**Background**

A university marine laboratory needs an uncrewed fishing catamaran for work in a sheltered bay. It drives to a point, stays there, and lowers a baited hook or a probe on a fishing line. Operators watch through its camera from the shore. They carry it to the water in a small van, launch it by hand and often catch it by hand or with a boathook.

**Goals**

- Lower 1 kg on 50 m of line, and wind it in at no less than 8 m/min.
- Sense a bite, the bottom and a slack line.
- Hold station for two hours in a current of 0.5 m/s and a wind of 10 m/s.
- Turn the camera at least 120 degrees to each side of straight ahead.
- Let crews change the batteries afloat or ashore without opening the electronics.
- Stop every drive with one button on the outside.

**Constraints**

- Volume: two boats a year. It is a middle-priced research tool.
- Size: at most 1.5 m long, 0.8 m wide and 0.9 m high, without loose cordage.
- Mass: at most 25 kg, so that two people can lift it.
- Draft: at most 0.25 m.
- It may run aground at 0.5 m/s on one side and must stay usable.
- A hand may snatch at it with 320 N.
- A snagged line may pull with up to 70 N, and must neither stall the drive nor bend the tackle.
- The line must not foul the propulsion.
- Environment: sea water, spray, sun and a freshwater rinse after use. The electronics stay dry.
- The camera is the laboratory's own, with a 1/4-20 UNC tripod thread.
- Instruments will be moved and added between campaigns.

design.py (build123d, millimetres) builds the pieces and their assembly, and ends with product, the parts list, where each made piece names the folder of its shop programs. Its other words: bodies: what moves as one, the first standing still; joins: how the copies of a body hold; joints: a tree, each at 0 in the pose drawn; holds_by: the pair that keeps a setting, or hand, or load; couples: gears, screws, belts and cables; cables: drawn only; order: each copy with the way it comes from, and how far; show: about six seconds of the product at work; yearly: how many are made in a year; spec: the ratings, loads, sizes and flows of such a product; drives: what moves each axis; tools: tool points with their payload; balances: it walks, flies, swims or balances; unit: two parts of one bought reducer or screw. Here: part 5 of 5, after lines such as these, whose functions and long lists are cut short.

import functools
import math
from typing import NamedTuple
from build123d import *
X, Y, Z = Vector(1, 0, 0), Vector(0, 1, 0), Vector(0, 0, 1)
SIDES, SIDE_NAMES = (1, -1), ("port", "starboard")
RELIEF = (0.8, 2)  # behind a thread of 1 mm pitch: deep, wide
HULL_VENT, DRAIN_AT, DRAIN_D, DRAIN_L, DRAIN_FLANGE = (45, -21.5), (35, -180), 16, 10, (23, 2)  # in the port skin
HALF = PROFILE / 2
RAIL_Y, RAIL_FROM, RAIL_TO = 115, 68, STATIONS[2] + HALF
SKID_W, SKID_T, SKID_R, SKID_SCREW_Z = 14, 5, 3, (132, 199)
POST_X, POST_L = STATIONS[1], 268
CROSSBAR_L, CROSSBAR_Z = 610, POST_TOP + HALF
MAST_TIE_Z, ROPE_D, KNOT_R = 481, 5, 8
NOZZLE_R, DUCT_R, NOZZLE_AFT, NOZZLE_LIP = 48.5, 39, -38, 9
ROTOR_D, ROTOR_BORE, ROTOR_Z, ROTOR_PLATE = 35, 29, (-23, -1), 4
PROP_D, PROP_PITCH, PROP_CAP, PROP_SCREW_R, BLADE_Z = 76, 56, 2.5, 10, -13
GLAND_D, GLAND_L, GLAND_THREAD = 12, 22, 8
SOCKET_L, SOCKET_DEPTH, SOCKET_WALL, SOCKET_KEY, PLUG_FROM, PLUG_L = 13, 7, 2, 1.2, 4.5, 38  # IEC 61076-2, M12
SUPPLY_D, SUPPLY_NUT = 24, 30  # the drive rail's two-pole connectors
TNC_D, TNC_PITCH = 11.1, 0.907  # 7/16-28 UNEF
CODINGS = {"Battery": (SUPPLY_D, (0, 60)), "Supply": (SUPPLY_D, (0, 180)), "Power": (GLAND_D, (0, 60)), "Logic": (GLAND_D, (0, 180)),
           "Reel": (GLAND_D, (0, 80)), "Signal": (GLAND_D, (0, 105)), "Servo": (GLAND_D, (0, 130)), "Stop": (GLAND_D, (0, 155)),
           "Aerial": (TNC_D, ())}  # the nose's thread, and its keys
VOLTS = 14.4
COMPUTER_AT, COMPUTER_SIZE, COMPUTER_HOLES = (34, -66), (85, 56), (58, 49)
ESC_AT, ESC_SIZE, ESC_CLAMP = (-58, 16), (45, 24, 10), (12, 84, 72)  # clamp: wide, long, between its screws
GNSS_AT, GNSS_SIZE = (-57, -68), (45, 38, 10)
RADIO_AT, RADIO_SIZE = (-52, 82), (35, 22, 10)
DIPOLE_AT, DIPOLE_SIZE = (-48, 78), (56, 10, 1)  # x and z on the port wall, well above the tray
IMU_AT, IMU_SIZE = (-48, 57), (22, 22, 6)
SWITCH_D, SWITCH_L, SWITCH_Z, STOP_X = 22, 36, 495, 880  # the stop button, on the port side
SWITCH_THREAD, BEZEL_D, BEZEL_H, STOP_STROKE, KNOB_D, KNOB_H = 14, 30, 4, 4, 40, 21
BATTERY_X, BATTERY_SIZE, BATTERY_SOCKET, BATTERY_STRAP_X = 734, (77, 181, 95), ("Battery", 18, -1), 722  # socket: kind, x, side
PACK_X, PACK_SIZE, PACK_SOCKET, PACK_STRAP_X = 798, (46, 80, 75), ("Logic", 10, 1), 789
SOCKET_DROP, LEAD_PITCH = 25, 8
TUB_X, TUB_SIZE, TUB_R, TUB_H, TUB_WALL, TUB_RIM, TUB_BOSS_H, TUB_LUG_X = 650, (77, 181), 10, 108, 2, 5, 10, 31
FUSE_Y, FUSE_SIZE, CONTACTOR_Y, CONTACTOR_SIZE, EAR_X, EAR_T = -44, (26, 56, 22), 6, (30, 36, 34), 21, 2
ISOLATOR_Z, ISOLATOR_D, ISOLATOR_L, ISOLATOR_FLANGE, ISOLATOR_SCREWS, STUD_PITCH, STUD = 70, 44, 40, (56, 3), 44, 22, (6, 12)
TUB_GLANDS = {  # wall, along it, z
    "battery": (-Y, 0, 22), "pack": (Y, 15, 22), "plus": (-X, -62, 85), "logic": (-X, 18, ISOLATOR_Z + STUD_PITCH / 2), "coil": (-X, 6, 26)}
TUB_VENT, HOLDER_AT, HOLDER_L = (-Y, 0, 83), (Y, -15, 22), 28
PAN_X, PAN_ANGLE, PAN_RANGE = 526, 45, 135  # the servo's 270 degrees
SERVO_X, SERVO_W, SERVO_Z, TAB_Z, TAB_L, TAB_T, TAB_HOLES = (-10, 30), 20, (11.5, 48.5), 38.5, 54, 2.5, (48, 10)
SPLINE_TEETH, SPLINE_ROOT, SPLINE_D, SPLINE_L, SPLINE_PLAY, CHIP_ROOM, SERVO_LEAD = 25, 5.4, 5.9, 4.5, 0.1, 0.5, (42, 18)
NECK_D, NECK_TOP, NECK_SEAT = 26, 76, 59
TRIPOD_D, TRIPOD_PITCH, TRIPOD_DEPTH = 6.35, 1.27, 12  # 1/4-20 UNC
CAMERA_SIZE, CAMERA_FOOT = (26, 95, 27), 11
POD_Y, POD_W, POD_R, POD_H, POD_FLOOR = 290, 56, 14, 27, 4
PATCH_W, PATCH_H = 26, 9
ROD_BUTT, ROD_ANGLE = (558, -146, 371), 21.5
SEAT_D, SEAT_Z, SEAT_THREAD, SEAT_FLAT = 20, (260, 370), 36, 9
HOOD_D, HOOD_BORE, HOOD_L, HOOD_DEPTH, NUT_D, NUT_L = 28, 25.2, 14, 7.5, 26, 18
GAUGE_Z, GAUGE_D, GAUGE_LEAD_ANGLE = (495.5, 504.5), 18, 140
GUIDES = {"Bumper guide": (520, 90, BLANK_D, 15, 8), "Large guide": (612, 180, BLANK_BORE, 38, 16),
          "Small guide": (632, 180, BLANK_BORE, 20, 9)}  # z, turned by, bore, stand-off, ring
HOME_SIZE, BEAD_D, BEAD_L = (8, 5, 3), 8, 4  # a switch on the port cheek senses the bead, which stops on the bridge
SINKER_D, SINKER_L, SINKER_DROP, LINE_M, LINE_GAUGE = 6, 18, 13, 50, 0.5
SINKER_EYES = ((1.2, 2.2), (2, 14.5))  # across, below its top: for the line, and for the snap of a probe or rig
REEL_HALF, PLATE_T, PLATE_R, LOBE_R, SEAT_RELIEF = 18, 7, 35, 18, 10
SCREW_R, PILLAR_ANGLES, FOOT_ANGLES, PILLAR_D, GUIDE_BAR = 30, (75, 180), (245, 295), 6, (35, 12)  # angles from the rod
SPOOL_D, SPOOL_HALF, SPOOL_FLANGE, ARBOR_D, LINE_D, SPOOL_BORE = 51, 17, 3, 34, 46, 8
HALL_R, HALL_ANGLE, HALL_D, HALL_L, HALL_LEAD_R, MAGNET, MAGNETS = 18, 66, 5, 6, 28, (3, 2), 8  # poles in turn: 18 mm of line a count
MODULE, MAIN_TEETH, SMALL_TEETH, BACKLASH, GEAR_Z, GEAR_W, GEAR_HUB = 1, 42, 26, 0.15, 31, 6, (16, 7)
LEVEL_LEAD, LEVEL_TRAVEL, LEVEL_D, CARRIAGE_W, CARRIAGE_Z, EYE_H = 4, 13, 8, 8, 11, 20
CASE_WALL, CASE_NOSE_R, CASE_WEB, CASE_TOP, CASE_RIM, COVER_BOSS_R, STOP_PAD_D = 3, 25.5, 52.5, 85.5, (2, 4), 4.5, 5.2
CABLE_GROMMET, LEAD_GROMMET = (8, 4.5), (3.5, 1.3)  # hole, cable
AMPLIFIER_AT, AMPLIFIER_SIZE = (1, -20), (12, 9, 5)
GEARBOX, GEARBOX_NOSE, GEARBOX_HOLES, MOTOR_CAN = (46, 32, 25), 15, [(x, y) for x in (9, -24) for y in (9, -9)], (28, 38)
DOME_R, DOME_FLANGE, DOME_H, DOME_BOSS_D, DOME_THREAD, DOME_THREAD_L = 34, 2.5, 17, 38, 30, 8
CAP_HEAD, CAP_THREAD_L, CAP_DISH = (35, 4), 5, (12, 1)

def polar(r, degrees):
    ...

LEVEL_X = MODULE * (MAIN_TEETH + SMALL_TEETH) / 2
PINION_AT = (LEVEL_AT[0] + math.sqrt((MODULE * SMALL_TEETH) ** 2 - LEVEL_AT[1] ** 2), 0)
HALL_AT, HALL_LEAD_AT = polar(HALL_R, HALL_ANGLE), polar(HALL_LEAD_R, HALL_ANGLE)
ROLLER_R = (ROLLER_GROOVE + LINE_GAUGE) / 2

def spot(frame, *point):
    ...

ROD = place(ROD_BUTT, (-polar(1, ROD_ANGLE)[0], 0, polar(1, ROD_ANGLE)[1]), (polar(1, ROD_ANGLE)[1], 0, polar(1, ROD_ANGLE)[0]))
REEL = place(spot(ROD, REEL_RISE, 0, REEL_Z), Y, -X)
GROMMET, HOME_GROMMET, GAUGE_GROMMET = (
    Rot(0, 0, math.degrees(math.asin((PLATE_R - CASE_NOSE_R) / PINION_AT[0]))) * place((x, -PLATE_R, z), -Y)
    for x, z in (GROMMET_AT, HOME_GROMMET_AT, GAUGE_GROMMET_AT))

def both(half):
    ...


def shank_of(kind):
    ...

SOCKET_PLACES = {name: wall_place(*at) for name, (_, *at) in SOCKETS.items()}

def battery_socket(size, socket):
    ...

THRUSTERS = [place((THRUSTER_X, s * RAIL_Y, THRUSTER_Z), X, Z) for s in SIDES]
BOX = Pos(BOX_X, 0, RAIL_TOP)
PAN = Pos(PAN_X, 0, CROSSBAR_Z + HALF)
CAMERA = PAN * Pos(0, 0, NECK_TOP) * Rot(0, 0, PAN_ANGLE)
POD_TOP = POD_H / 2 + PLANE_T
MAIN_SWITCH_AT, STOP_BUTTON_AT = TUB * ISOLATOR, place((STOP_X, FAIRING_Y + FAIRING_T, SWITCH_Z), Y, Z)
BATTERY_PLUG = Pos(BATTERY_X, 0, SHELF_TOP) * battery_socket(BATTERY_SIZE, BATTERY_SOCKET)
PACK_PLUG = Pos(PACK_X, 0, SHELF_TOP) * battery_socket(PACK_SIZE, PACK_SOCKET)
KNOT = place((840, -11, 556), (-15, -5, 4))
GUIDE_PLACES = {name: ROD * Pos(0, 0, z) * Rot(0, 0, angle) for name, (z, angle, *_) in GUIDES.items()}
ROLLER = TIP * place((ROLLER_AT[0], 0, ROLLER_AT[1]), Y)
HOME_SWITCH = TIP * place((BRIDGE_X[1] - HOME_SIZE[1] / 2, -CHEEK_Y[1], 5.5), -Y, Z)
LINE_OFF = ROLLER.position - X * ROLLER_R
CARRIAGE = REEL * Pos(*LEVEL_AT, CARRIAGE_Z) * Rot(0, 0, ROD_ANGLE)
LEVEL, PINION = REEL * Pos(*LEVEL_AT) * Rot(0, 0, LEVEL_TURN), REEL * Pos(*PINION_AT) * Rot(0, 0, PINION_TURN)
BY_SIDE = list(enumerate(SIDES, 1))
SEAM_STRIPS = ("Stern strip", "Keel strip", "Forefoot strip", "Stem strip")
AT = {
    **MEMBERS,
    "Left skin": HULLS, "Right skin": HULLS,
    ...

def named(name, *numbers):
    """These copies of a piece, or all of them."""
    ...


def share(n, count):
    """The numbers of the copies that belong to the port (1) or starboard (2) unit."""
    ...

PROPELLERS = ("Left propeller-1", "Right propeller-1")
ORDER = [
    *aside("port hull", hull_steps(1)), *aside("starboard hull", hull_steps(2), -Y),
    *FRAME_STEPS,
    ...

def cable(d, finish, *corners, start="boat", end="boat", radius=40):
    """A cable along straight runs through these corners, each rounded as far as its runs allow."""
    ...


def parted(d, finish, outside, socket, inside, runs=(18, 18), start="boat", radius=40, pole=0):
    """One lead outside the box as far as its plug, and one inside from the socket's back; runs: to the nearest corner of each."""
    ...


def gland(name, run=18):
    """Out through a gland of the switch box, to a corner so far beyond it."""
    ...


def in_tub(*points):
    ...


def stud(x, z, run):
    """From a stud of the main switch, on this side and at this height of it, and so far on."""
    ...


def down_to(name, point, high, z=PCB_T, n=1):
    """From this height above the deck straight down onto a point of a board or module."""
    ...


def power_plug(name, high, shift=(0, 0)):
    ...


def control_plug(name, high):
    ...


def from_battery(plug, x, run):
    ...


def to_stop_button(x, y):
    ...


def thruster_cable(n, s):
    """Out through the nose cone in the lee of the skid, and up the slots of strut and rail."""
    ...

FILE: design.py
def antenna_cable(n, s):
    """Along the crossbar, and down the post's aft slot under the tape."""
    y, slot, top = s * RAIL_Y, POST_X - HALF + 3, CROSSBAR_Z + POD_TOP + 2.5
    mast = [(POST_X, s * (POD_Y - PATCH_W / 2), top), (POST_X, s * 225, top), (POST_X, s * 190, top - 5), (572, s * 150, top - 5),
            (570, y, 625), (slot, y, 598)]
    ahead_of_box = [(slot, y, 472), (570, y, 458), (574, 70, 458), (574, 0, 458)]
    beside_box = [(slot, y, 495), (560, y - 4, 455), (443, y - 4, 395), (390, y - 4, 364), (302, y - 4, 370), (246, y, 394)]
    return parted(3, BLACK_CABLE, mast + (ahead_of_box if s > 0 else beside_box), f"{SIDE_NAMES[n - 1]} pod",
                  down_to("Satellite receiver", (-12, s * 10), 98, GNSS_SIZE[2]), (13, 18))


def reel_lead(finish, z, *ending):
    """From the grommet round the motor."""
    mouth = [spot(REEL * GROMMET, 0, 0, along) for along in (-2, -CASE_WALL - 8)]
    return cable(LEAD_GROMMET[1], finish, *mouth, *(spot(REEL, *p) for p in ((14, -19.5, z), (-9, -18, z), (-23, -10, z), *ending)),
                 radius=8)


def home_lead():
    """Whipped along the rod's port side, and in through its own grommet to the reel's cable."""
    switch = [spot(HOME_SWITCH, -HOME_SIZE[0] / 2 - run, 0, HOME_SIZE[2] / 2) for run in (0, 4)]
    rod = [spot(ROD, *polar(r, 125), z) for r, z in ((6.8, 640), (6.8, 604), (8.8, 596), (8.8, 509))]
    case = [*(spot(REEL * HOME_GROMMET, 0, 0, z) for z in (14, 3, -5, -11)), *(spot(REEL * GROMMET, 0, 0, z) for z in (-11, -2))]
    return cable(LEAD_GROMMET[1], GREY_CABLE, *switch, *rod, (94, -108, 532), (170, -72, 490), *case, radius=8)


def gauge_leads():
    """From the bridge, beside the home switch's lead, to the amplifier; and from that to the reel's cable."""
    rod = [spot(ROD, *polar(r, GAUGE_LEAD_ANGLE), sum(GAUGE_Z) / 2) for r in (GAUGE_D / 2, GAUGE_D)]
    amplifier = lambda y: [spot(AT["Gauge amplifier"][0], AMPLIFIER_SIZE[0] / 2 + run, y, AMPLIFIER_SIZE[2] - 1) for run in (4, 0)]
    case = [spot(REEL * GAUGE_GROMMET, 0, 0, z) for z in (14, 3, -5, -11)]
    mouth = [spot(REEL * GROMMET, 0, 0, z) for z in (-2, -11)]
    return [cable(LEAD_GROMMET[1], GREY_CABLE, *corners, radius=8)
            for corners in ((*rod, (98, -112, 526), (172, -88, 488), *case, amplifier(-1.5)[1]), (*mouth, *amplifier(2)))]


def grab_lines():
    """From the eye on the fairing to the starboard post, and on to the port one; a hand or boathook takes the boat by them.
    A snatch pulls that post forward with 280 N, which its brace leads into the rail."""
    eye, top = spot(AT["Eye bolt"][0], 0, 0, 11), CROSSBAR_Z + 18
    aft, fore = (POST_X + x for x in both(18))
    through = lambda x: [spot(KNOT, x, 0, z) for z in both(10)]
    starboard = [eye + X * 10, eye - X * 9, *through(-ROPE_D / 2), (628, -104, 619), (606, -136, 606), (558, -136, 586), (562, -84, 600),
                 (aft, -76, top), (fore, -76, top),
                 (fore + 2, -72, 618), (736, -44, 578), *through(ROPE_D / 2)[::-1]]
    port = [(604, -112, 594), (610, -45, 584), (612, 134, 596), (aft, 146, 600), (aft, 172, top), (fore, 172, top), (fore, 146, 602)]
    return [cable(ROPE_D, ROPE, *corners, radius=25) for corners in (starboard, port)]


def fishing_line():
    rings = [spot(at, GUIDES[name][3], 0, z) for name, at in GUIDE_PLACES.items() for z in (-2, 3)]
    eye = [spot(CARRIAGE, GUIDE_BAR[0] - LEVEL_X + x, EYE_H, 0) for x in both(3)]
    back = rings[-1] - ROLLER.position
    lands = math.degrees(math.atan2(back.Z, back.X) + math.acos(ROLLER_R / back.length))
    step = (180 - lands) / 4
    over = [ROLLER.position + (x, 0, z) for x, z in (polar(ROLLER_R / polar(1, step)[0], lands + k * step) for k in (1, 3))]
    line = cable(LINE_GAUGE, WHITE, spot(REEL, *polar(LINE_D / 2 + 0.3, ROD_ANGLE + 85), CARRIAGE_Z), *eye, *rings, *over,
                 LINE_OFF - Z * SINKER_DROP, end="sinker", radius=ROLLER_R)
    for point in line["through"]:
        if (Vector(point[1]) - (eye[0] + eye[1]) / 2).length < 8:
            point[0] = "line carriage"
    return line


def tether(s):
    """Hitched round a strut, and trailing astern."""
    y = s * RAIL_Y
    hitch = [(30, y - 6, 218), (44, y - 20, 220), (80, y - 17, 222), (80, y + 17, 222), (44, y + 20, 220), (20, y, 217)]
    return cable(5, "#f0b428 rubber", *hitch, (-65, y, 210), (-340, y, 197))


def camera_cable():
    """Its wide loop astern is the slack for panning."""
    plug = [spot(CAMERA, -CAMERA_SIZE[0] / 2 - x, 0, CAMERA_FOOT + 10) for x in (6, 26)]
    loop = [(350, 42, 724), (296, 35, 650), (335, 35, 576), (431, 32, 526), (564, 30, 482)]
    return parted(4, BLACK_CABLE, plug + loop, "camera", [(372, -66, 428), *usb_port(0, 20)[::-1]], (14, 18), "camera", 150)


def servo_cable():
    x, z = SERVO_LEAD
    out = [spot(PAN, SERVO_X[1], 0, z), *(spot(PAN, x, y, z) for y in (0, 10, 16, 42))]
    return parted(3, BLACK_CABLE, [*out, (570, 42, 590), (566, 56, 530)], "servo", control_plug("servo", 98), (12, 18))


def usb_port(y, run):
    """Out of the computer's aft edge."""
    return [spot(AT["Computer"][0], -COMPUTER_SIZE[0] / 2 - x, y, 10) for x in (2, run)]


def spare_lead(name, y, *corners):
    """From a spare socket's back to a free port of the computer."""
    back = [spot(BOX * SOCKET_PLACES[name], 0, 0, -GLAND_THREAD - run) for run in (0, 14)]
    return cable(3, GREY_CABLE, *back, *corners, *usb_port(y, 20)[::-1], radius=20)


RED_CABLE, BLACK_CABLE, GREY_CABLE = "red rubber", "black rubber", "grey rubber"
ORANGE, CREAM, WHITE, BLACK = "#f4581a plastic", "#e6e2cc paint", "#ecebe0 plastic", "#1a1a1c plastic"
GREY, TAN, FOAM, ROPE = "#666660 plastic", "#a8987a rubber", "#a8d4e8 plastic", "#e8b888 rubber"
SILVER, POLISHED, STEEL = "aluminium", "polished aluminium", "stainless steel"
DARK, ANODISED_BLACK = "#5c5a5a anodised aluminium", "#1c1e20 anodised aluminium"
MOTOR_END = PINION_AT[0] + GEARBOX_NOSE - GEARBOX[0] - MOTOR_CAN[1]
HALL_TOP = REEL_HALF + 0.5 + HALL_L
FUSE_TOP, CONTACTOR_TOP, HOLDER_END = TUB_BOSS_H + FUSE_SIZE[2], TUB_BOSS_H + CONTACTOR_SIZE[2], TUB_SIZE[1] / 2 - HOLDER_L
POLE_Y, PAIR_X = 3.6, 2.5  # half the pitch of the battery's and of a thruster's terminals

# Drive rail, 14.4 V, 33 A peak: drive battery; 60 A main fuse, main switch and contactor in the sealed switch box; 6 mm2 leads, both in
#   one keyed 60 A plug; power board. The battery lasts two hours at half thrust, and one at full; the control board reads its voltage.
#   Each thruster, 15 A peak: 20 A fuse, 2.5 mm2 pair, 30 A speed controller, 3 x 1 mm2 cable; pulses from the control board.
#   Reel motor, 3.4 A peak: 5 A fuse, chopper and reversing relay on the power board, two cores of the reel's eight-core cable; pulsed
#   down to 12 V. The chopper's shunt sets that peak, and tells the control board the motor's current.
# Logic rail, 14.4 V, 1.2 A mean and 2.5 A peak: logic battery, 3 A fuse at the end of its sheathed lead, second pole of the main switch,
#   control board, which reads its voltage too. With both spare sockets in use the battery lasts three hours, and so outlasts the other.
# Stop rail, 14.4 V, 1.1 A: from the logic rail through a 1.5 A fuse and the stop button. It feeds the contactor's coil, 0.2 A, and the
#   servo's converter, so the button cuts all four drives. A latch switches both; the button clears it, and so does a watchdog 0.1 s after
#   the last pulse, and only the operator's command to arm sets it again. The microcontroller sends pulses while the radio (by hand) or
#   the computer (on its own) is alive, so a lost link brings the boat home.
# Servo rail, 5 V, 2 A, from that converter on the control board: pan servo.
# 5 V rail, 2.7 A of the TPS5430's 3 A: computer (with camera, satellite receiver and both spare sockets, which give 3 W together, on
#   its current-limited USB ports, and the two
#   antennas on coax), radio receiver with its aerial, inertial unit, and the power board's comparators.
# Sensor rail, 5 V, 20 mA, from a short-proof 100 mA regulator of its own on the control board, by the reel's cable: the spool's Hall
#   sensor, the home switch, and the strain gauge with its amplifier. The gauge tells a bite, and the bottom or any slack, at which the
#   reel stops paying out and the thrusters don't go astern.
# Grey and black cables hold several cores, returns included. Each unit outside the box unplugs from it; the plugs are wired on the
# bench, once their leads are through the glands and grommets. The boards' own plugs aren't drawn
CABLES = [
    # Drive rail
    cable(5, RED_CABLE, *from_battery(BATTERY_PLUG, -LEAD_PITCH / 2, 16), *gland("battery", 28)[::-1],
          *in_tub((0, FUSE_Y - FUSE_SIZE[1] / 2, TUB_GLANDS["battery"][2]))),
    cable(5, RED_CABLE, *in_tub((-STUD_PITCH / 2, FUSE_Y + 20, FUSE_TOP)), *stud(-1, -1, 62.5)[::-1]),
    cable(5, RED_CABLE, *in_tub((STUD_PITCH / 2, CONTACTOR_Y + 12, CONTACTOR_TOP)), *stud(1, -1, 20.5)[::-1]),
    *parted(5, RED_CABLE, [*in_tub((8, -4, CONTACTOR_TOP), (8, -4, 85), (8, -62, 85)), *gland("plus", 21.5)], "supply",
            power_plug("battery", 66, (0, -POLE_Y)), pole=1),
    *parted(5, BLACK_CABLE, [*from_battery(BATTERY_PLUG, LEAD_PITCH / 2, 30), (690, -158, 412), (640, -98, 406), (568, -98, 406)], "supply",
            [(456, -25, 430), *power_plug("battery", 90, (0, POLE_Y))], (18, 24), pole=-1),
    # Logic rail and stop circuit
    cable(4, GREY_CABLE, *from_battery(PACK_PLUG, 0, 20), *gland("pack", 20)[::-1],
          *in_tub((15, 46, 20), (-15, 46, 20), (-15, HOLDER_END, 20))),
    cable(3, GREY_CABLE, *in_tub((-15, HOLDER_END, 24), (-15, 50, 24), (-29, 34, 50), (-29, 24, ISOLATOR_Z + STUD_PITCH / 2)),
          *stud(-1, 1, 14.5)[::-1]),
    *parted(4, GREY_CABLE, [*stud(1, 1, 20.5), *gland("logic", 19.5)], "logic", control_plug("logic", 68), (20, 16)),
    *parted(3.5, GREY_CABLE, [*to_stop_button(4, 135)[::-1], (812, 150, 408), (566, 150, 408)], "stop", control_plug("stop", 68), (16, 11)),
    cable(3.5, GREY_CABLE, *in_tub((-CONTACTOR_SIZE[0] / 2, *TUB_GLANDS["coil"][1:])), *gland("coil", 15.5), (574, 80, 396),
          (574, 160, 396), (806, 160, 396), *to_stop_button(-4, 145)),
    # Thrusters
    *(cable(3, finish, *power_plug(side, 62, (t * PAIR_X, 0))[::-1], *down_to("Speed controller", (17, -t * s * 5), 62, ESC_SIZE[2], n))
      for (n, s), side in zip(BY_SIDE, SIDE_NAMES) for t, finish in ((1, RED_CABLE), (-1, BLACK_CABLE))),
    *(cable(2, GREY_CABLE, *control_plug(side, 76)[::-1], *down_to("Speed controller", (11, 0), 76, ESC_SIZE[2], n))
      for n, side in enumerate(SIDE_NAMES, 1)),
    *(lead for n, s in BY_SIDE for lead in thruster_cable(n, s)),
    # Sensors and signals
    *(lead for n, s in BY_SIDE for lead in antenna_cable(n, s)),
    cable(3, GREY_CABLE, *control_plug("link", 90)[::-1], *power_plug("link", 90)),
    cable(4, GREY_CABLE, *control_plug("computer", 86)[::-1], *down_to("Computer", (0, -24.5), 86, 10), radius=20),
    cable(3, GREY_CABLE, *control_plug("radio", 58)[::-1], *down_to("Radio receiver", (12, 0), 58, RADIO_SIZE[2])),
    cable(1.2, BLACK_CABLE, *down_to("Radio receiver", (-10, 0), 98, RADIO_SIZE[2])[::-1],
          spot(AT["Radio aerial"][0], 0, 0, DIPOLE_SIZE[2]), radius=8),
    cable(2, GREY_CABLE, *control_plug("imu", 64)[::-1], *down_to("Inertial unit", (6, 0), 64, IMU_SIZE[2])),
    cable(3, BLACK_CABLE, *usb_port(-18, 14), (380, -84, 412), *down_to("Satellite receiver", (8, -8), 72, GNSS_SIZE[2])),
    # Reel: its cable, whose sensor cores go on to the control board; and from that the leads of motor, Hall sensor, home switch and gauge
    *parted(CABLE_GROMMET[1], BLACK_CABLE, [*(spot(REEL * GROMMET, 0, 0, z) for z in (-2, 5, 18)), (214, -64, 462)], "reel",
            power_plug("reel", 86, (0, 4))),
    cable(3, GREY_CABLE, *(spot(BOX * SOCKET_PLACES["reel"], 0, -4, -GLAND_THREAD - run) for run in (0, 18)), *control_plug("reel", 106)),
    *(reel_lead(finish, z, (-23, 0, z), (MOTOR_END, 0, z)) for finish, z in ((RED_CABLE, 74), (BLACK_CABLE, 68))),
    reel_lead(GREY_CABLE, 64, (-21, 10, 64), (-10, 19, 64), *((*HALL_LEAD_AT, z) for z in (64, HALL_TOP + 4)), (*HALL_AT, HALL_TOP + 4),
              (*HALL_AT, HALL_TOP)),
    home_lead(), *gauge_leads(),
    # Pan head
    *servo_cable(), *camera_cable(),
    # Spare sockets
    spare_lead("forward spare", 14, (462, -56, 412), (372, -52, 412)), spare_lead("aft spare", 22, (345, 45, 458), (368, -44, 458)),
    # Cordage
    fishing_line(), *grab_lines(), tether(1)]


# ---------------------------------------------------------------- the product

A4, EXTRUDED, BAR, SHEET = "stainless steel 316", "aluminium 6063-T6", "aluminium 6061-T6", "aluminium 5052-H32"
THRUSTER_MOTOR = "frameless flooded brushless outrunner motor 35 x 22, potted, 14.4 V 220 W, 300 rpm/V"
REEL_MOTOR = "DC motor with self-locking worm gear 46 x 32, 12 V 22 W, 1:50, 140 rpm, 0.55 N m"
SERVO = "waterproof geared servo 40 x 20 with potentiometer, 270 degrees, 5 V 5 W, 2 N m stall"
LEVEL_WIND = "self-reversing lead screw 8 x 4 with pawl carriage (level wind)"
MAIN_SWITCH = "two-pole rotary battery switch (isolator), flange 56 x 56, M6 studs, 100 A 32 V, IP67"
STOP_SWITCH = "latching emergency-stop switch 22 mm, normally closed, 3 A, with potted leads, IP67 front and back"
CONNECTORS = {  # what it is; grams of its socket and its plug
    "Supply": ("M24 two poles 60 A for 6 mm2, keyed, coding B", 30, 35), "Power": ("M12 L-coded, 4 x 16 A", 8, 12),
    "Logic": ("M12 T-coded, 4 x 12 A", 8, 12), "Reel": ("M12 Y-coded, 4 x 6 A and 4 signals", 8, 12),
    "Signal": ("M12 D-coded, 4 poles", 8, 12), "Servo": ("M12 A-coded, 5 poles 4 A", 8, 12), "Stop": ("M12 B-coded, 5 poles 4 A", 8, 12),
    "Aerial": ("TNC coaxial", 8, 12)}
WEBBING = "hook-and-loop webbing strap 20 mm"
ROLLER_TIP = "rod tip guide with roller, size 7"


def made(folder, material, finish, **more):
    return {"folder": folder, "material": material, "finish": finish, **more}


def stainless(name):
    return {"bought": name, "material": A4, "finish": STEEL}


def unit(name, finish, grams, *threads, **more):
    return {"bought": name, "finish": finish, "grams": grams, **({"threads": list(threads)} if threads else {}), **more}


def thread(d, pitch, start, end, at=(0, 0), male=False):
    return {"male": male, "d": d, "pitch": pitch, "from": [*at, start], "to": [*at, end]}

def nose_thread(kind, male=False):
    return thread(CODINGS[kind][0], TNC_PITCH if kind == "Aerial" else 1, PLUG_FROM, SOCKET_L, male=male)


def battery_thread(size, socket):
    start, end = (list(spot(battery_socket(size, socket), 0, 0, z)) for z in (PLUG_FROM, SOCKET_L))
    return {**nose_thread(socket[0], male=True), "from": start, "to": end}


def cable_plug(kind, what, grams):
    return unit(f"cable plug, {what}, IP67", BLACK, grams, nose_thread(kind))


def joined(how, host, *copies):
    return [[copy, host, how] for copy in copies]


def hinge(name, at, axis, **more):
    return {"name": name, "type": "hinge", "on": "boat", "moves": name, "at": tuple(at.position), "axis": tuple(axis), **more}


def hull_joins(n):
    middle, left, right, port, starboard = f"Middle slab-{n}", f"Left skin-{n}", f"Right skin-{n}", *named("Side slab", *share(n, 2))
    hard, seam = named("Hard point", *share(n, 3)), [f"{name}-{n}" for name in SEAM_STRIPS]
    strips = seam + named("Deck strip", *share(n, 2))
    return [*joined("glue", middle, port, starboard, *hard), *([aft, fore, "glue"] for aft, fore in zip(seam, seam[1:])),
            *joined("glue", left, port, right, f"Cleat-{n}", f"Drain bush-{n}", *hard, *strips),
            *joined("glue", right, starboard, *hard, *strips)]


def side_joins(n):
    """Thruster, cable ties, tape and antenna of one side."""
    strut_tie, rail_tie = named("Plate tie", *share(n, 2))
    return [*joined("press", f"Stator base-{n}", *named("Bush", *share(n, 2))), *joined("glue", f"Stator base-{n}", f"Stator-{n}"),
            *joined("press", f"Rotor-{n}", f"Propeller shaft-{n}"),
            *joined("tie", f"Strut-{n}", f"Cable tie-{n}", strut_tie), *joined("tie", f"Rail-{n}", rail_tie),
            *joined("glue", f"Post-{n}", f"Cable tape-{n}"), *joined("glue", f"Ground plane-{n}", f"Antenna-{n}"),
            *joined("press", f"Ground plane-{n}", *named("Ear nut", *share(n, 2)))]


MEMBRANE_VENT = unit("membrane vent M12 x 1.5, IP68", BLACK, 3, thread(GLAND_D, 1.5, 0, -GLAND_THREAD, male=True), material="PA6")
GLAND_NUT = unit("gland lock nut M12 x 1.5", BLACK, 1, thread(GLAND_D, 1.5, 0, 5), material="PA6")
BONDED_WASHER = unit("bonded sealing washer M3, 3.1 x 6.4 x 1, stainless with NBR lip", STEEL, 0.2, material=A4)
SPOOL_PIECES = ("Spool", "Spool shaft", "Line pack", "Counter magnet", "Drag spacer", "Drag plate", "Drag washer", "Drag spring",
                "Drag nut")
# Newtons: a snag slips the drag on an empty spool, a hand snatches the boat up, and one strut springs back to stop it from 0.5 m/s
THRUST, SNAG, HAND, GROUNDING = 23, 70, 320, 270
GRAB_AT, SKID_RAMP = Vector(POST_X + HALF, -RAIL_Y, 605), (175, 34)

product = {
    "name": "Autonomous fishing catamaran",
    "yearly": 2,
    "pieces": {
        "Left skin": made("left_skin", "ASA", ORANGE),
        "Right skin": made("right_skin", "ASA", ORANGE),
        "Middle slab": made("middle_slab", "foam", FOAM),
        "Side slab": made("side_slab", "foam", FOAM),
        "Hard point": made("hard_point", "phenolic laminate", "#8a3a14 plastic"),
        "Cleat": made("cleat", "PA12", BLACK),
        "Stern strip": made("stern_strip", "PA12", WHITE),
        "Keel strip": made("keel_strip", "PA12", WHITE),
        "Forefoot strip": made("forefoot_strip", "PA12", WHITE),
        "Stem strip": made("stem_strip", "PA12", WHITE),
        "Deck strip": unit("ASA joiner strip 28 x 1", ORANGE, 8.5, material="ASA", flexible=True),
        "Hull vent": MEMBRANE_VENT, "Hull vent nut": GLAND_NUT,
        "Drain bush": unit("transom drain bush M12 x 1.5", BLACK, 2, thread(GLAND_D, 1.5, DRAIN_FLANGE[1], -DRAIN_L), material="ABS"),
        "Drain bung": unit("drain bung M12 x 1.5 with seal", BLACK, 2, thread(GLAND_D, 1.5, 0, -GLAND_THREAD, male=True), material="PA6"),
        "Cross member": made("cross_member", EXTRUDED, SILVER),
        "Rail": made("rail", EXTRUDED, SILVER),
        "Strut": made("strut", EXTRUDED, SILVER),
        "Skid": made("skid", SHEET, SILVER),
        "Tie bar": made("tie_bar", SHEET, SILVER),
        "Tie bar screw": stainless("ISO7380 M5x16"),
        "Anode screw": stainless("ISO7380 M5x20"),
        "Anode": unit("zinc disc anode 35 x 8", "zinc", 52, material="zinc"),
        "Anode nut": stainless("ISO7040 M5"),
        "Eye bar": made("eye_bar", EXTRUDED, SILVER),
        "Post": made("post", EXTRUDED, SILVER),
        "Post screw": stainless("ISO7380 M5x50"),
        "Mast brace": made("mast_brace", SHEET, SILVER),
        "Rod post": made("rod_post", EXTRUDED, SILVER),
        "Upright": made("upright", EXTRUDED, SILVER),
        "Crossbar": made("crossbar", EXTRUDED, DARK),
        "Camera arm": made("camera_arm", EXTRUDED, DARK),
        "Deck fitting": made("deck_fitting", A4, STEEL),
        "Deck screw": stainless("ISO7380 M5x35"),
        "Fitting screw": stainless("ISO7380 M5x16"),
        "Strut screw": stainless("ISO7380 M5x30"),
        "Spacer washer": unit("nylon washer 5.3 x 15 x 2", WHITE, 0.3, material="PA6"),
        "Corner bracket": unit("die-cast corner bracket 20 x 20", SILVER, 8, material="aluminium A380"),
        "Gusset": unit("die-cast corner bracket 20 x 28", SILVER, 13, material="aluminium A380"),
        "Slot nut": unit("slot nut M4 with spring ball, slot 6", STEEL, 2.5, thread(4, 0.7, -0.6, -5.2), material=A4),
        "Frame screw": stainless("ISO7380 M4x8"),
        "Long frame screw": stainless("ISO7380 M4x10"),
        "Frame washer": stainless("ISO7089 M4"),
        "Strut washer": unit("heavy washer DIN 7349, 5.3 x 15 x 2", STEEL, 2.4, material=A4),
        "Cable tie": unit("cable tie 3.6 mm, UV-stable", WHITE, 0.5, material="PA6"),
        "Plate tie": unit("cable tie 3.6 mm, UV-stable", WHITE, 0.5, material="PA6"),
        "Cable tape": unit("adhesive rubber tape 15 mm", "black rubber", 1, material="rubber"),
        "Mast tie": unit("cable tie 3.6 mm, UV-stable", BLACK, 0.5, material="PA6"),
        "Adapter": made("adapter", SHEET, SILVER),
        "Nozzle": made("nozzle", "PA12", BLACK),
        "Stator base": made("stator_base", "PA12", BLACK),
        "Nose cone": made("nose_cone", "PA12", BLACK),
        "Tail cone": made("tail_cone", "PA12", BLACK),
        "Left propeller": made("left_propeller", "PA12", BLACK),
        "Right propeller": made("right_propeller", "PA12", BLACK),
        "Stator": unit(THRUSTER_MOTOR, "copper", 42),
        "Rotor": unit(THRUSTER_MOTOR, "black paint", 48,
                      *(thread(3, 0.5, ROTOR_Z[0], ROTOR_Z[0] + ROTOR_PLATE, (x, 0)) for x in both(PROP_SCREW_R))),
        "Propeller shaft": made("propeller_shaft", A4, STEEL),
        "Bush": made("bush", "acetal (POM)", WHITE),
        "Collar": made("collar", A4, STEEL),
        "Collar screw": stainless("ISO4026 M3x4"),
        "Propeller screw": stainless("ISO7380 M3x6"),
        "Arm screw": stainless("TAPPING 2.9x9.5"),
        "Cone screw": stainless("TAPPING 2.9x16"),
        "Pad insert": stainless("INSERT M3x5"),
        "Pad screw": stainless("ISO7380 M3x10"),
        "Box": made("box", "PA12", CREAM),
        "Lid": made("lid", "PA12", CREAM),
        "Lid gasket": made("lid_gasket", "foam", "black rubber"),
        "Lid insert": {"bought": "INSERT M3x5"},
        "Lid washer": unit("sealing washer M3, 3.1 x 7 x 1, stainless with a bonded EPDM face", STEEL, 0.2, material=A4),
        "Lid screw": stainless("ISO7380 M3x8"),
        **{f"{kind} socket": unit(f"bulkhead socket, {what}, IP67", BLACK, grams, thread(shank_of(kind), 1.5, 0, -GLAND_THREAD, male=True),
                                  nose_thread(kind, male=True)) for kind, (what, grams, _) in CONNECTORS.items()},
        **{f"{kind} plug": cable_plug(kind, what, grams) for kind, (what, _, grams) in CONNECTORS.items()},
        "Socket cap": unit("sealing cap for an M12 socket, IP67", BLACK, 2, nose_thread("Signal"), material="PA6"),
        "Vent": MEMBRANE_VENT, "Gland nut": GLAND_NUT,
        "Supply nut": unit("lock nut M24 x 1.5", BLACK, 2, thread(SUPPLY_D, 1.5, 0, 5), material="PA6"),
        "Tray": made("tray", SHEET, SILVER),
        "Tray insert": {"bought": "INSERT M3x5"},
        "Tray screw": stainless("ISO7380 M3x6"),
        "Board standoff": {"bought": "STANDOFF M3x8"},
        "Computer standoff": {"bought": "STANDOFF M2.5x8"},
        "Clamp standoff": {"bought": "STANDOFF M3x14"},
        "Board screw": stainless("ISO7380 M3x6"),
        "Computer screw": stainless("ISO7380 M2.5x6"),
        "Power board": made("power_board", "FR4", "green plastic"),
        "Control board": made("control_board", "FR4", "green plastic"),
        "Computer": unit("single-board computer 85 x 56 with wireless LAN and heat sink, 5 V 7 W", "#2c6e3c plastic", 55),
        "Speed controller": unit("reversible sensorless speed controller 7-26 V 30 A with heat spreader", "#1f4fa0 plastic", 28),
        "Controller clamp": made("controller_clamp", SHEET, SILVER),
        "Clamp pad": unit("self-adhesive foam strip 12 x 3", "black rubber", 0.3, material="foam"),
        "Satellite receiver": unit("two-antenna GNSS heading receiver, USB, 5 V 0.8 W", "#a02020 plastic", 28),
        "Radio receiver": unit("2.4 GHz radio-control receiver, PPM output, 5 V 0.3 W", BLACK, 10),
        "Radio aerial": unit("self-adhesive 2.4 GHz dipole antenna 56 x 10", BLACK, 1),
        "Inertial unit": unit("nine-axis inertial sensor module, I2C, 5 V 0.1 W", "#5a3a8a plastic", 5),
        "Long strap": unit(WEBBING, BLACK, 20, material="fabric"),
        "Cross strap": unit(WEBBING, BLACK, 22, material="fabric"),
        "Battery shelf": made("battery_shelf", SHEET, SILVER),
        "Drive battery": unit("sealed lithium-ion battery 14.4 V 17.5 Ah 60 A, IP67, with protection board and thermistor",
                              "#45464a plastic", 1750, battery_thread(BATTERY_SIZE, BATTERY_SOCKET)),
        "Logic battery": unit("sealed lithium-ion battery 14.4 V 5 Ah 10 A, IP67, with protection board and thermistor", "#1f4fa0 plastic",
                              375, battery_thread(PACK_SIZE, PACK_SOCKET)),
        "Battery plug": cable_plug("Battery", "M24 two poles 60 A for 6 mm2, keyed, coding A", 35),
        "Pack plug": cable_plug("Logic", CONNECTORS["Logic"][0], 12),
        "Battery strap": unit(WEBBING, BLACK, 16, material="fabric"),
        "Pack strap": unit(WEBBING, BLACK, 10, material="fabric"),
        "Switch box": made("switch_box", "PA12", "#45464a paint"),
        "Switch hood": made("switch_hood", "resin", "clear"),
        "Hood gasket": made("hood_gasket", "foam", "black rubber"),
        "Gland": {"bought": "GLAND M12", "finish": BLACK},
        "Switch box vent": MEMBRANE_VENT, "Switch box nut": GLAND_NUT,
        "Logic fuse": unit("fuse 5 x 20, 3 A, in a panel holder M12 x 1.5, IP67", BLACK, 7,
                           thread(GLAND_D, 1.5, 0, -GLAND_THREAD, male=True)),
        "Main fuse": unit("MIDI fuse 60 A 32 V in a covered holder", BLACK, 45),
        "Contactor": unit("sealed power relay, normally open, 70 A, coil 12 V 2 W, works from 9 to 18 V", BLACK, 50),
        "Switch box screw": stainless("TAPPING 2.9x9.5"),
        "Port panel": made("port_panel", "ASA", WHITE),
        "Starboard panel": made("starboard_panel", "ASA", WHITE),
        "Front panel": made("front_panel", "ASA", WHITE),
        "Top panel": made("top_panel", SHEET, "#34343a anodised aluminium"),
        "Top screw": stainless("ISO7380 M5x12"),
        "Eye bolt": unit("eye bolt M5 x 12", STEEL, 9, thread(5, 0.8, 0, -12, male=True), material=A4),
        # Only the cord is bought: the knot is the grab line's own end, tied in place and drawn as three rings
        "Rope knot": unit("braided cord 5 mm, the last 150 mm of the grab line", ROPE, 2, material="fabric"),
        "Hatch cover": made("hatch_cover", "ASA", "#34343a plastic"),
        "Hatch nut": stainless("CLINCH M4"),
        "Hatch screw": unit("knurled thumb screw DIN 653, M4 x 8", "blackened steel", 6, thread(4, 0.7, 0, -8, male=True), material=A4),
        "Main switch": unit(MAIN_SWITCH, BLACK, 150),
        "Switch knob": unit(MAIN_SWITCH, "red plastic", 14),
        "Stop button": unit(STOP_SWITCH, "yellow plastic", 30, thread(SWITCH_D, 1, 0, -SWITCH_THREAD, male=True)),
        "Stop knob": unit(STOP_SWITCH, "red plastic", 14),
        "Switch nut": unit("panel nut M22 x 1", BLACK, 2, thread(SWITCH_D, 1, 0, 5), material="PA6"),
        "Pan housing": made("pan_housing", "PA12", GREY),
        "Pan cover": made("pan_cover", "ASA", GREY),
        "Pan cover screw": stainless("TAPPING 2.2x6.5"),
        "Servo": unit(SERVO, BLACK, 62),
        "Servo output": unit(SERVO, STEEL, 1.8, thread(2.5, 0.45, SERVO_Z[1] + SPLINE_L, SERVO_Z[1] - 3)),
        "Servo mount": unit("rubber grommet for a servo's tab", "black rubber", 0.1, material="rubber"),
        "Servo screw": stainless("TAPPING 2.9x13"),
        "Housing insert": {"bought": "INSERT M4x6"},
        "Housing screw": stainless("ISO7380 M4x20"),
        "Pan bearing": stainless("BEARING 6801"),
        "Pan bearing inner": stainless("BEARING 6801"),
        "Neck": made("neck", BAR, SILVER, threads=[thread(TRIPOD_D, TRIPOD_PITCH, NECK_TOP, NECK_TOP - TRIPOD_DEPTH)]),
        "Neck screw": stainless("ISO4762 M2.5x10"),
        "Camera stud": unit("set screw 1/4-20 UNC x 5/8", STEEL, 3, thread(TRIPOD_D, TRIPOD_PITCH, 0, -16, male=True), material=A4),
        "Camera": unit("splash-proof USB camera 1080p, 5 V 1.5 W", BLACK, 95, thread(TRIPOD_D, TRIPOD_PITCH, 0, 9)),
        "Pod base": made("pod_base", "PA12", BLACK),
        "Ground plane": made("ground_plane", SHEET, ANODISED_BLACK),
        "Radome": made("radome", "PA12", BLACK),
        "Antenna": unit("potted active GNSS patch antenna, 3.3 V 0.05 W", "#d8c8a8 plastic", 18),
        "Radome screw": stainless("TAPPING 2.9x13"),
        "Ear nut": stainless("CLINCH M3"),
        "Ear screw": stainless("ISO7380 M3x8"),
        "Pod screw": stainless("ISO7380 M5x16"),
        "Rod blank": unit("glass-fibre rod blank, butt section 13.9 x 591", "#d9d2b4 paint", 80),
        "Tip section": unit("glass-fibre rod tip section 10 x 87", "#3a342a paint", 11),
        "Bumper guide": unit("rod bumper guide with ceramic ring", "chrome", 2, material=A4),
        "Large guide": unit("rod large guide with ceramic ring", "chrome", 2, material=A4),
        "Small guide": unit("rod small guide with ceramic ring", "chrome", 2, material=A4),
        "Tip guide": unit(ROLLER_TIP, "chrome", 3, material=A4),
        "Tip roller": unit(ROLLER_TIP, "chrome", 1, material=A4),
        "Home switch": unit("potted Hall switch 8 x 5 x 3, 5 V 0.02 W", BLACK, 0.5),
        "Stop bead": unit("polymer-coated ring magnet 8 x 4", STEEL, 1.3),
        "Butt cap": made("butt_cap", "ABS", BLACK),
        "Rear grip": made("rear_grip", "foam", TAN),
        "Seat tube": made("seat_tube", BAR, SILVER),
        "Reel seat": made("reel_seat", BAR, "#6a6a66 anodised aluminium",
                          threads=[thread(SEAT_D, 1, SEAT_Z[0], SEAT_Z[0] + SEAT_THREAD, male=True)]),
        "Hood": made("hood", BAR, SILVER),
        "Lock nut": made("lock_nut", BAR, "#e6c4c4 anodised aluminium", threads=[thread(SEAT_D, 1, 0, NUT_L)]),
        "Foregrip": made("foregrip", "foam", TAN),
        "Ferrule": made("ferrule", BAR, POLISHED),
        "Strain gauge": unit("full bridge of foil strain gauges, 1 kohm, with potting sleeve 18 x 9, 5 V 0.03 W", BLACK, 1.5),
        "Gauge amplifier": unit("strain-gauge amplifier module 12 x 9 x 5, output 0.5 to 4.5 V, 5 V 0.02 W", "#2c6e3c plastic", 1),
        "Sinker": made("sinker", A4, STEEL),
        "Long stay": made("long_stay", A4, STEEL),
        "Rest stay": made("rest_stay", A4, STEEL),
        "Rod rest": made("rod_rest", "PA12", WHITE),
        "Rest insert": {"bought": "INSERT M4x6"},
        "Rest screw": stainless("ISO7380 M4x8"),
        "Rod band": unit("stainless cable tie band 8 x 0.5", STEEL, 2, material=A4),
        "Butt clip": unit("rubber-lined P-clip 28 x 12", STEEL, 12, material=A4),
        "Clip screw": stainless("ISO7380 M4x12"),
        "Clip nut": stainless("ISO10511 M4"),
        "Reel foot": made("reel_foot", BAR, SILVER),
        "Drive plate": made("drive_plate", BAR, POLISHED),
        "Side plate": made("side_plate", BAR, "#3c2a30 anodised aluminium"),
        "Pillar": made("pillar", BAR, POLISHED),
        "Bar screw": stainless("ISO7380 M3x12"),
        "Reel bearing": stainless("BEARING 686"),
        "Reel bearing inner": stainless("BEARING 686"),
        "Spool": made("spool", BAR, POLISHED),
        "Spool shaft": made("spool_shaft", A4, STEEL),
        "Line pack": unit("fishing line 0.5 mm, 60 m wound on the spool", WHITE, 14, material="PA6"),
        "Counter magnet": {"bought": "MAGNET 3x2"},
        "Hall sensor": unit("potted dual Hall latch 5 x 6, quadrature outputs, 5 V 0.03 W", BLACK, 0.5),
        "Drag spacer": made("drag_spacer", A4, STEEL),
        "Drag plate": made("drag_plate", A4, STEEL),
        "Drag washer": unit("carbon-fibre drag washer 6 x 32 x 1", BLACK, 1.1),
        "Main gear": made("main_gear", "brass C360", "brass"),
        "Drag spring": unit("disc spring DIN 2093, 15 x 5.2 x 0.6, free height 1.05", STEEL, 0.7, material="stainless spring steel 301",
                            flexible=True),
        "Drag nut": stainless("ISO7040 M5"),
        "Level screw": unit(LEVEL_WIND, STEEL, 19, material=A4),
        "Line carriage": unit(LEVEL_WIND, "chrome", 4),
        "Small gear": made("small_gear", "brass C360", "brass"),
        "Gear screw": stainless("ISO4026 M3x5"),
        "Reel motor": unit(REEL_MOTOR, "zinc steel", 185, *(thread(3, 0.5, 0, 7, at) for at in GEARBOX_HOLES)),
        "Reel motor shaft": unit(REEL_MOTOR, STEEL, 7),
        "Motor screw": stainless("ISO7380 M3x8"),
        "Drive case": made("drive_case", "PA12", "#1a1a1c paint"),
        "Dowel": stainless("ISO2338 3x10"),
        "Shaft seal": unit("shaft lip seal 6 x 12 x 2, NBR", "black rubber", 0.3, material="rubber NBR"),
        "Slot plug": unit("blanking grommet 23 x 6 x 3, EPDM", "black rubber", 1, material="rubber EPDM"),
        "Case washer": BONDED_WASHER,
        "Case screw": stainless("ISO4762 M3x45"),
        "Case vent": MEMBRANE_VENT, "Case vent nut": GLAND_NUT,
        "Motor gasket": made("motor_gasket", "foam", "black rubber"),
        "Motor cover": made("motor_cover", "ASA", BLACK),
        "Motor cover screw": stainless("TAPPING 2.9x13"),
        "Lead grommet": unit("cable grommet 3.5 x 3 for 1.3 mm lead", "black rubber", 0.1, material="rubber"),
        "Grommet": unit("cable grommet 8 x 3 for 4.5 mm cable", "black rubber", 0.5, material="rubber"),
        "Reel cover": made("reel_cover", BAR, POLISHED, threads=[thread(DOME_THREAD, 1, DOME_H, DOME_H - DOME_THREAD_L)]),
        "Cover cap": made("cover_cap", BAR, "#7c7c78 anodised aluminium",
                          threads=[thread(DOME_THREAD, 1, -RELIEF[1], -RELIEF[1] - CAP_THREAD_L, male=True)]),
        "Reel cover screw": stainless("ISO7380 M3x16"),
        "Strut plate": made("strut_plate", BAR, SILVER),
    },
    "bodies": {
        "boat": [],
        **{f"{side} propeller": [f"Rotor-{n}", f"Propeller shaft-{n}", PROPELLERS[n - 1], f"Collar-{n}", f"Collar screw-{n}",
                                 *named("Propeller screw", *share(n, 2))]
           for n, side in enumerate(SIDE_NAMES, 1)},
        # The drag washers float between gear and plates, and may turn with either
        "spool": [*named("Reel bearing inner", 1, 2), *(copy for name in SPOOL_PIECES for copy in named(name))],
        "reel": ["Main gear-1"],
        "level screw": ["Level screw-1", "Small gear-1", "Gear screw-1", *named("Reel bearing inner", 3, 4)],
        "pinion": ["Reel motor shaft-1", "Small gear-2", "Gear screw-2"],
        "line carriage": ["Line carriage-1"],
        "tip roller": ["Tip roller-1"],
        "sinker": ["Sinker-1", "Stop bead-1"],
        "main switch": ["Switch knob-1"],
        "stop button": ["Stop knob-1"],
        "camera": ["Servo output-1", "Neck-1", "Neck screw-1", "Pan bearing inner-1", "Camera stud-1", "Camera-1"]},
    "joins": [
        *hull_joins(1), *hull_joins(2), *side_joins(1), *side_joins(2),
        # Knurled inserts are melted in, and the standoffs are clinched
        *(pair for n in (1, 2) for pair in joined("press", f"Nozzle-{n}", *named("Pad insert", *share(n, 4)))),
        *joined("press", "Box-1", *named("Tray insert"), *named("Lid insert")), *joined("press", "Pan housing-1", *named("Housing insert")),
        *joined("press", "Rod rest-1", "Rest insert-1"), *joined("press", "Top panel-1", *named("Hatch nut")),
        *joined("press", "Tray-1", *named("Board standoff"), *named("Computer standoff"), *named("Clamp standoff")),
        # The controllers lie on thermal tape, the receivers and the inertial unit on foam tape
        *joined("glue", "Tray-1", *named("Speed controller"), "Satellite receiver-1", "Radio receiver-1", "Inertial unit-1"),
        *joined("glue", "Lid-1", "Lid gasket-1"), *joined("glue", "Controller clamp-1", "Clamp pad-1"),
        *joined("glue", "Switch hood-1", "Hood gasket-1"), *joined("glue", "Box-1", "Radio aerial-1"),
        *joined("tie", "Post-1", "Mast tie-1"),
        # The straps are cinched and closed by hook and loop, and the band by its lock; all are drawn as closed loops
        *joined("tie", "Long strap-1", "Box-1", "Lid-1"), *joined("tie", "Cross strap-1", "Lid-1", *named("Rail")),
        *joined("tie", "Battery strap-1", "Battery shelf-1", "Drive battery-1"),
        *joined("tie", "Pack strap-1", "Battery shelf-1", "Logic battery-1"), *joined("tie", "Rod band-1", "Ferrule-1", "Rod rest-1"),
        *joined("press", "Pan housing-1", "Pan bearing-1"), *joined("press", "Neck-1", "Pan bearing inner-1"),
        *joined("snap", "Servo-1", *named("Servo mount")),
        *joined("glue", "Rod blank-1", "Tip section-1", "Butt cap-1", "Rear grip-1", "Seat tube-1", "Reel seat-1", "Foregrip-1",
                "Ferrule-1", "Strain gauge-1", "Bumper guide-1"),
        *joined("glue", "Tip section-1", "Large guide-1", "Small guide-1", "Tip guide-1"), *joined("glue", "Reel seat-1", "Hood-1"),
        *joined("glue", "Tip guide-1", "Home switch-1"), *joined("rests", "Sinker-1", "Stop bead-1"),
        # The P-clip opens, and its screw draws it shut; it is drawn as a ring
        *joined("clamp", "Rear grip-1", "Butt clip-1"),
        *joined("press", "Drive plate-1", *named("Reel bearing", 1, 3), *named("Dowel")), *joined("glue", "Drive plate-1", "Hall sensor-1"),
        *joined("press", "Spool shaft-1", "Spool-1", *named("Reel bearing inner", 1, 2)),
        # The level wind's journals are sold as k5, and drawn at their nominal size
        *joined("press", "Level screw-1", *named("Reel bearing inner", 3, 4)),
        *joined("glue", "Spool-1", *named("Counter magnet")), *joined("linked", "Spool-1", "Line pack-1"),
        *joined("snap", "Drive case-1", "Grommet-1", *named("Lead grommet"), "Slot plug-1"),
        *joined("press", "Drive case-1", "Shaft seal-1"), *joined("glue", "Drive case-1", "Gauge amplifier-1"),
        *joined("glue", "Motor cover-1", "Motor gasket-1")],
    "joints": [
        hinge("port propeller", THRUSTERS[0], X), hinge("starboard propeller", THRUSTERS[1], X),
        hinge("reel", REEL, -Y), hinge("level screw", LEVEL, -Y), hinge("pinion", PINION, -Y), hinge("tip roller", ROLLER, -Y),
        # The spool turns with the main gear until the line pulls harder than the drag is set.
        hinge("drag", REEL, -Y, on="reel", moves="spool", holds_by=["Drag washer-2", "Main gear-1"]),
        hinge("camera", PAN, Z, range=[-PAN_RANGE - PAN_ANGLE, PAN_RANGE - PAN_ANGLE]),
        {"name": "level wind", "type": "slide", "on": "boat", "moves": "line carriage", "at": tuple(CARRIAGE.position), "axis": tuple(Y),
         "range": [end - CARRIAGE_Z for end in both(LEVEL_TRAVEL)]},
        hinge("main switch", MAIN_SWITCH_AT, Y, range=[0, 90], holds_by=["Main switch-1", "Switch knob-1"]),
        {"name": "stop button", "type": "slide", "on": "boat", "moves": "stop button", "at": tuple(STOP_BUTTON_AT.position),
         "axis": tuple(-Y), "range": [0, STOP_STROKE], "holds_by": ["Stop button-1", "Stop knob-1"]},
        {"name": "line", "type": "cord", "on": "boat", "moves": "sinker", "at": tuple(LINE_OFF), "axis": tuple(-Z),
         "range": [0, 1000 * LINE_M]}],
    "couples": [
        {"follows": "level screw", "drive": "reel", "ratio": -MAIN_TEETH / SMALL_TEETH, "between": ["Small gear-1", "Main gear-1"]},
        {"follows": "pinion", "drive": "level screw", "ratio": -1, "between": ["Small gear-2", "Small gear-1"]},
        # The carriage turns back at each end of its travel; the ratio holds for one pass
        {"follows": "level wind", "drive": "level screw", "ratio": LEVEL_LEAD / 360, "between": ["Line carriage-1", "Level screw-1"],
         "unit": True},
        # A turn of the full spool pays out 145 mm, of the empty one 107; the first is taken
        {"follows": "line", "drive": "reel", "ratio": math.pi * LINE_D / 360, "drum": "Line pack-1"}],
    "drives": [
        *({"joint": f"{side} propeller", "by": [f"Stator-{n}", f"Rotor-{n}"], "rated": 0.3, "peak": 0.45, "speed": 20400}
          for n, side in enumerate(SIDE_NAMES, 1)),
        # 0.55 N m x 42 / 26, less a tenth for two meshes; the peak is at the chopper's limit, 3.4 A against 1.8 A rated.
        # The motor's self-locking worm holds the load; there is no brake besides it
        {"joint": "reel", "by": ["Reel motor-1", "Reel motor shaft-1"], "rated": 0.8, "peak": 1.5, "speed": 520, "brake": True},
        {"joint": "camera", "by": ["Servo-1", "Servo output-1"], "rated": 0.7, "peak": 2, "speed": 60}],
    "tools": [{"on": "Sinker-1", "at": tuple(LINE_OFF - Z * (SINKER_DROP + SINKER_EYES[1][1])), "payload_kg": 1}],
    # It floats at a mean draft of 75 mm, a degree down by the bow; ashore it rests on the skids and both keels
    "balances": True,
    "cables": CABLES,
    "order": ORDER,
    "show": [
        {"move": {"port propeller": -1440, "starboard propeller": 1440, "camera": -PAN_ANGLE}, "seconds": 1.5, "steady": True},
        {"move": {"port propeller": -2520, "starboard propeller": 360, "camera": -PAN_RANGE - PAN_ANGLE}, "seconds": 1.5, "steady": True},
        {"move": {"reel": 810}, "seconds": 1.9},
        {"move": {"reel": 0, "camera": 0}, "seconds": 2.3}],
    "spec": {
        "grams": 16000,
        "volts": VOLTS, "run_hours": 2,
        "mates": [["Neck-1", "1/4-20"]],
        "flows": [{"of": "water", "bar": 0.1, "in": tuple(spot(at, *polar(30, 52.5), NOZZLE_LIP - 2)),
                   "out": tuple(spot(at, 32, 0, NOZZLE_AFT + 2)), "bore": 10} for at in THRUSTERS],
        "loads": [*({"on": nozzle, "newtons": THRUST, "way": tuple(X)} for nozzle in named("Nozzle")),
                  {"on": "Tip guide-1", "newtons": SNAG, "way": tuple(-Z)}, {"on": "Eye bolt-1", "newtons": HAND, "way": tuple(Z)},
                  {"on": "Post-2", "newtons": HAND, "way": (polar(1, 30)[0], 0, polar(1, 30)[1]), "at": tuple(GRAB_AT)},
                  {"on": "Skid-2", "newtons": GROUNDING, "way": tuple(-X), "at": tuple(spot(AT["Skid"][1], *SKID_RAMP, SKID_T / 2))}]},
}
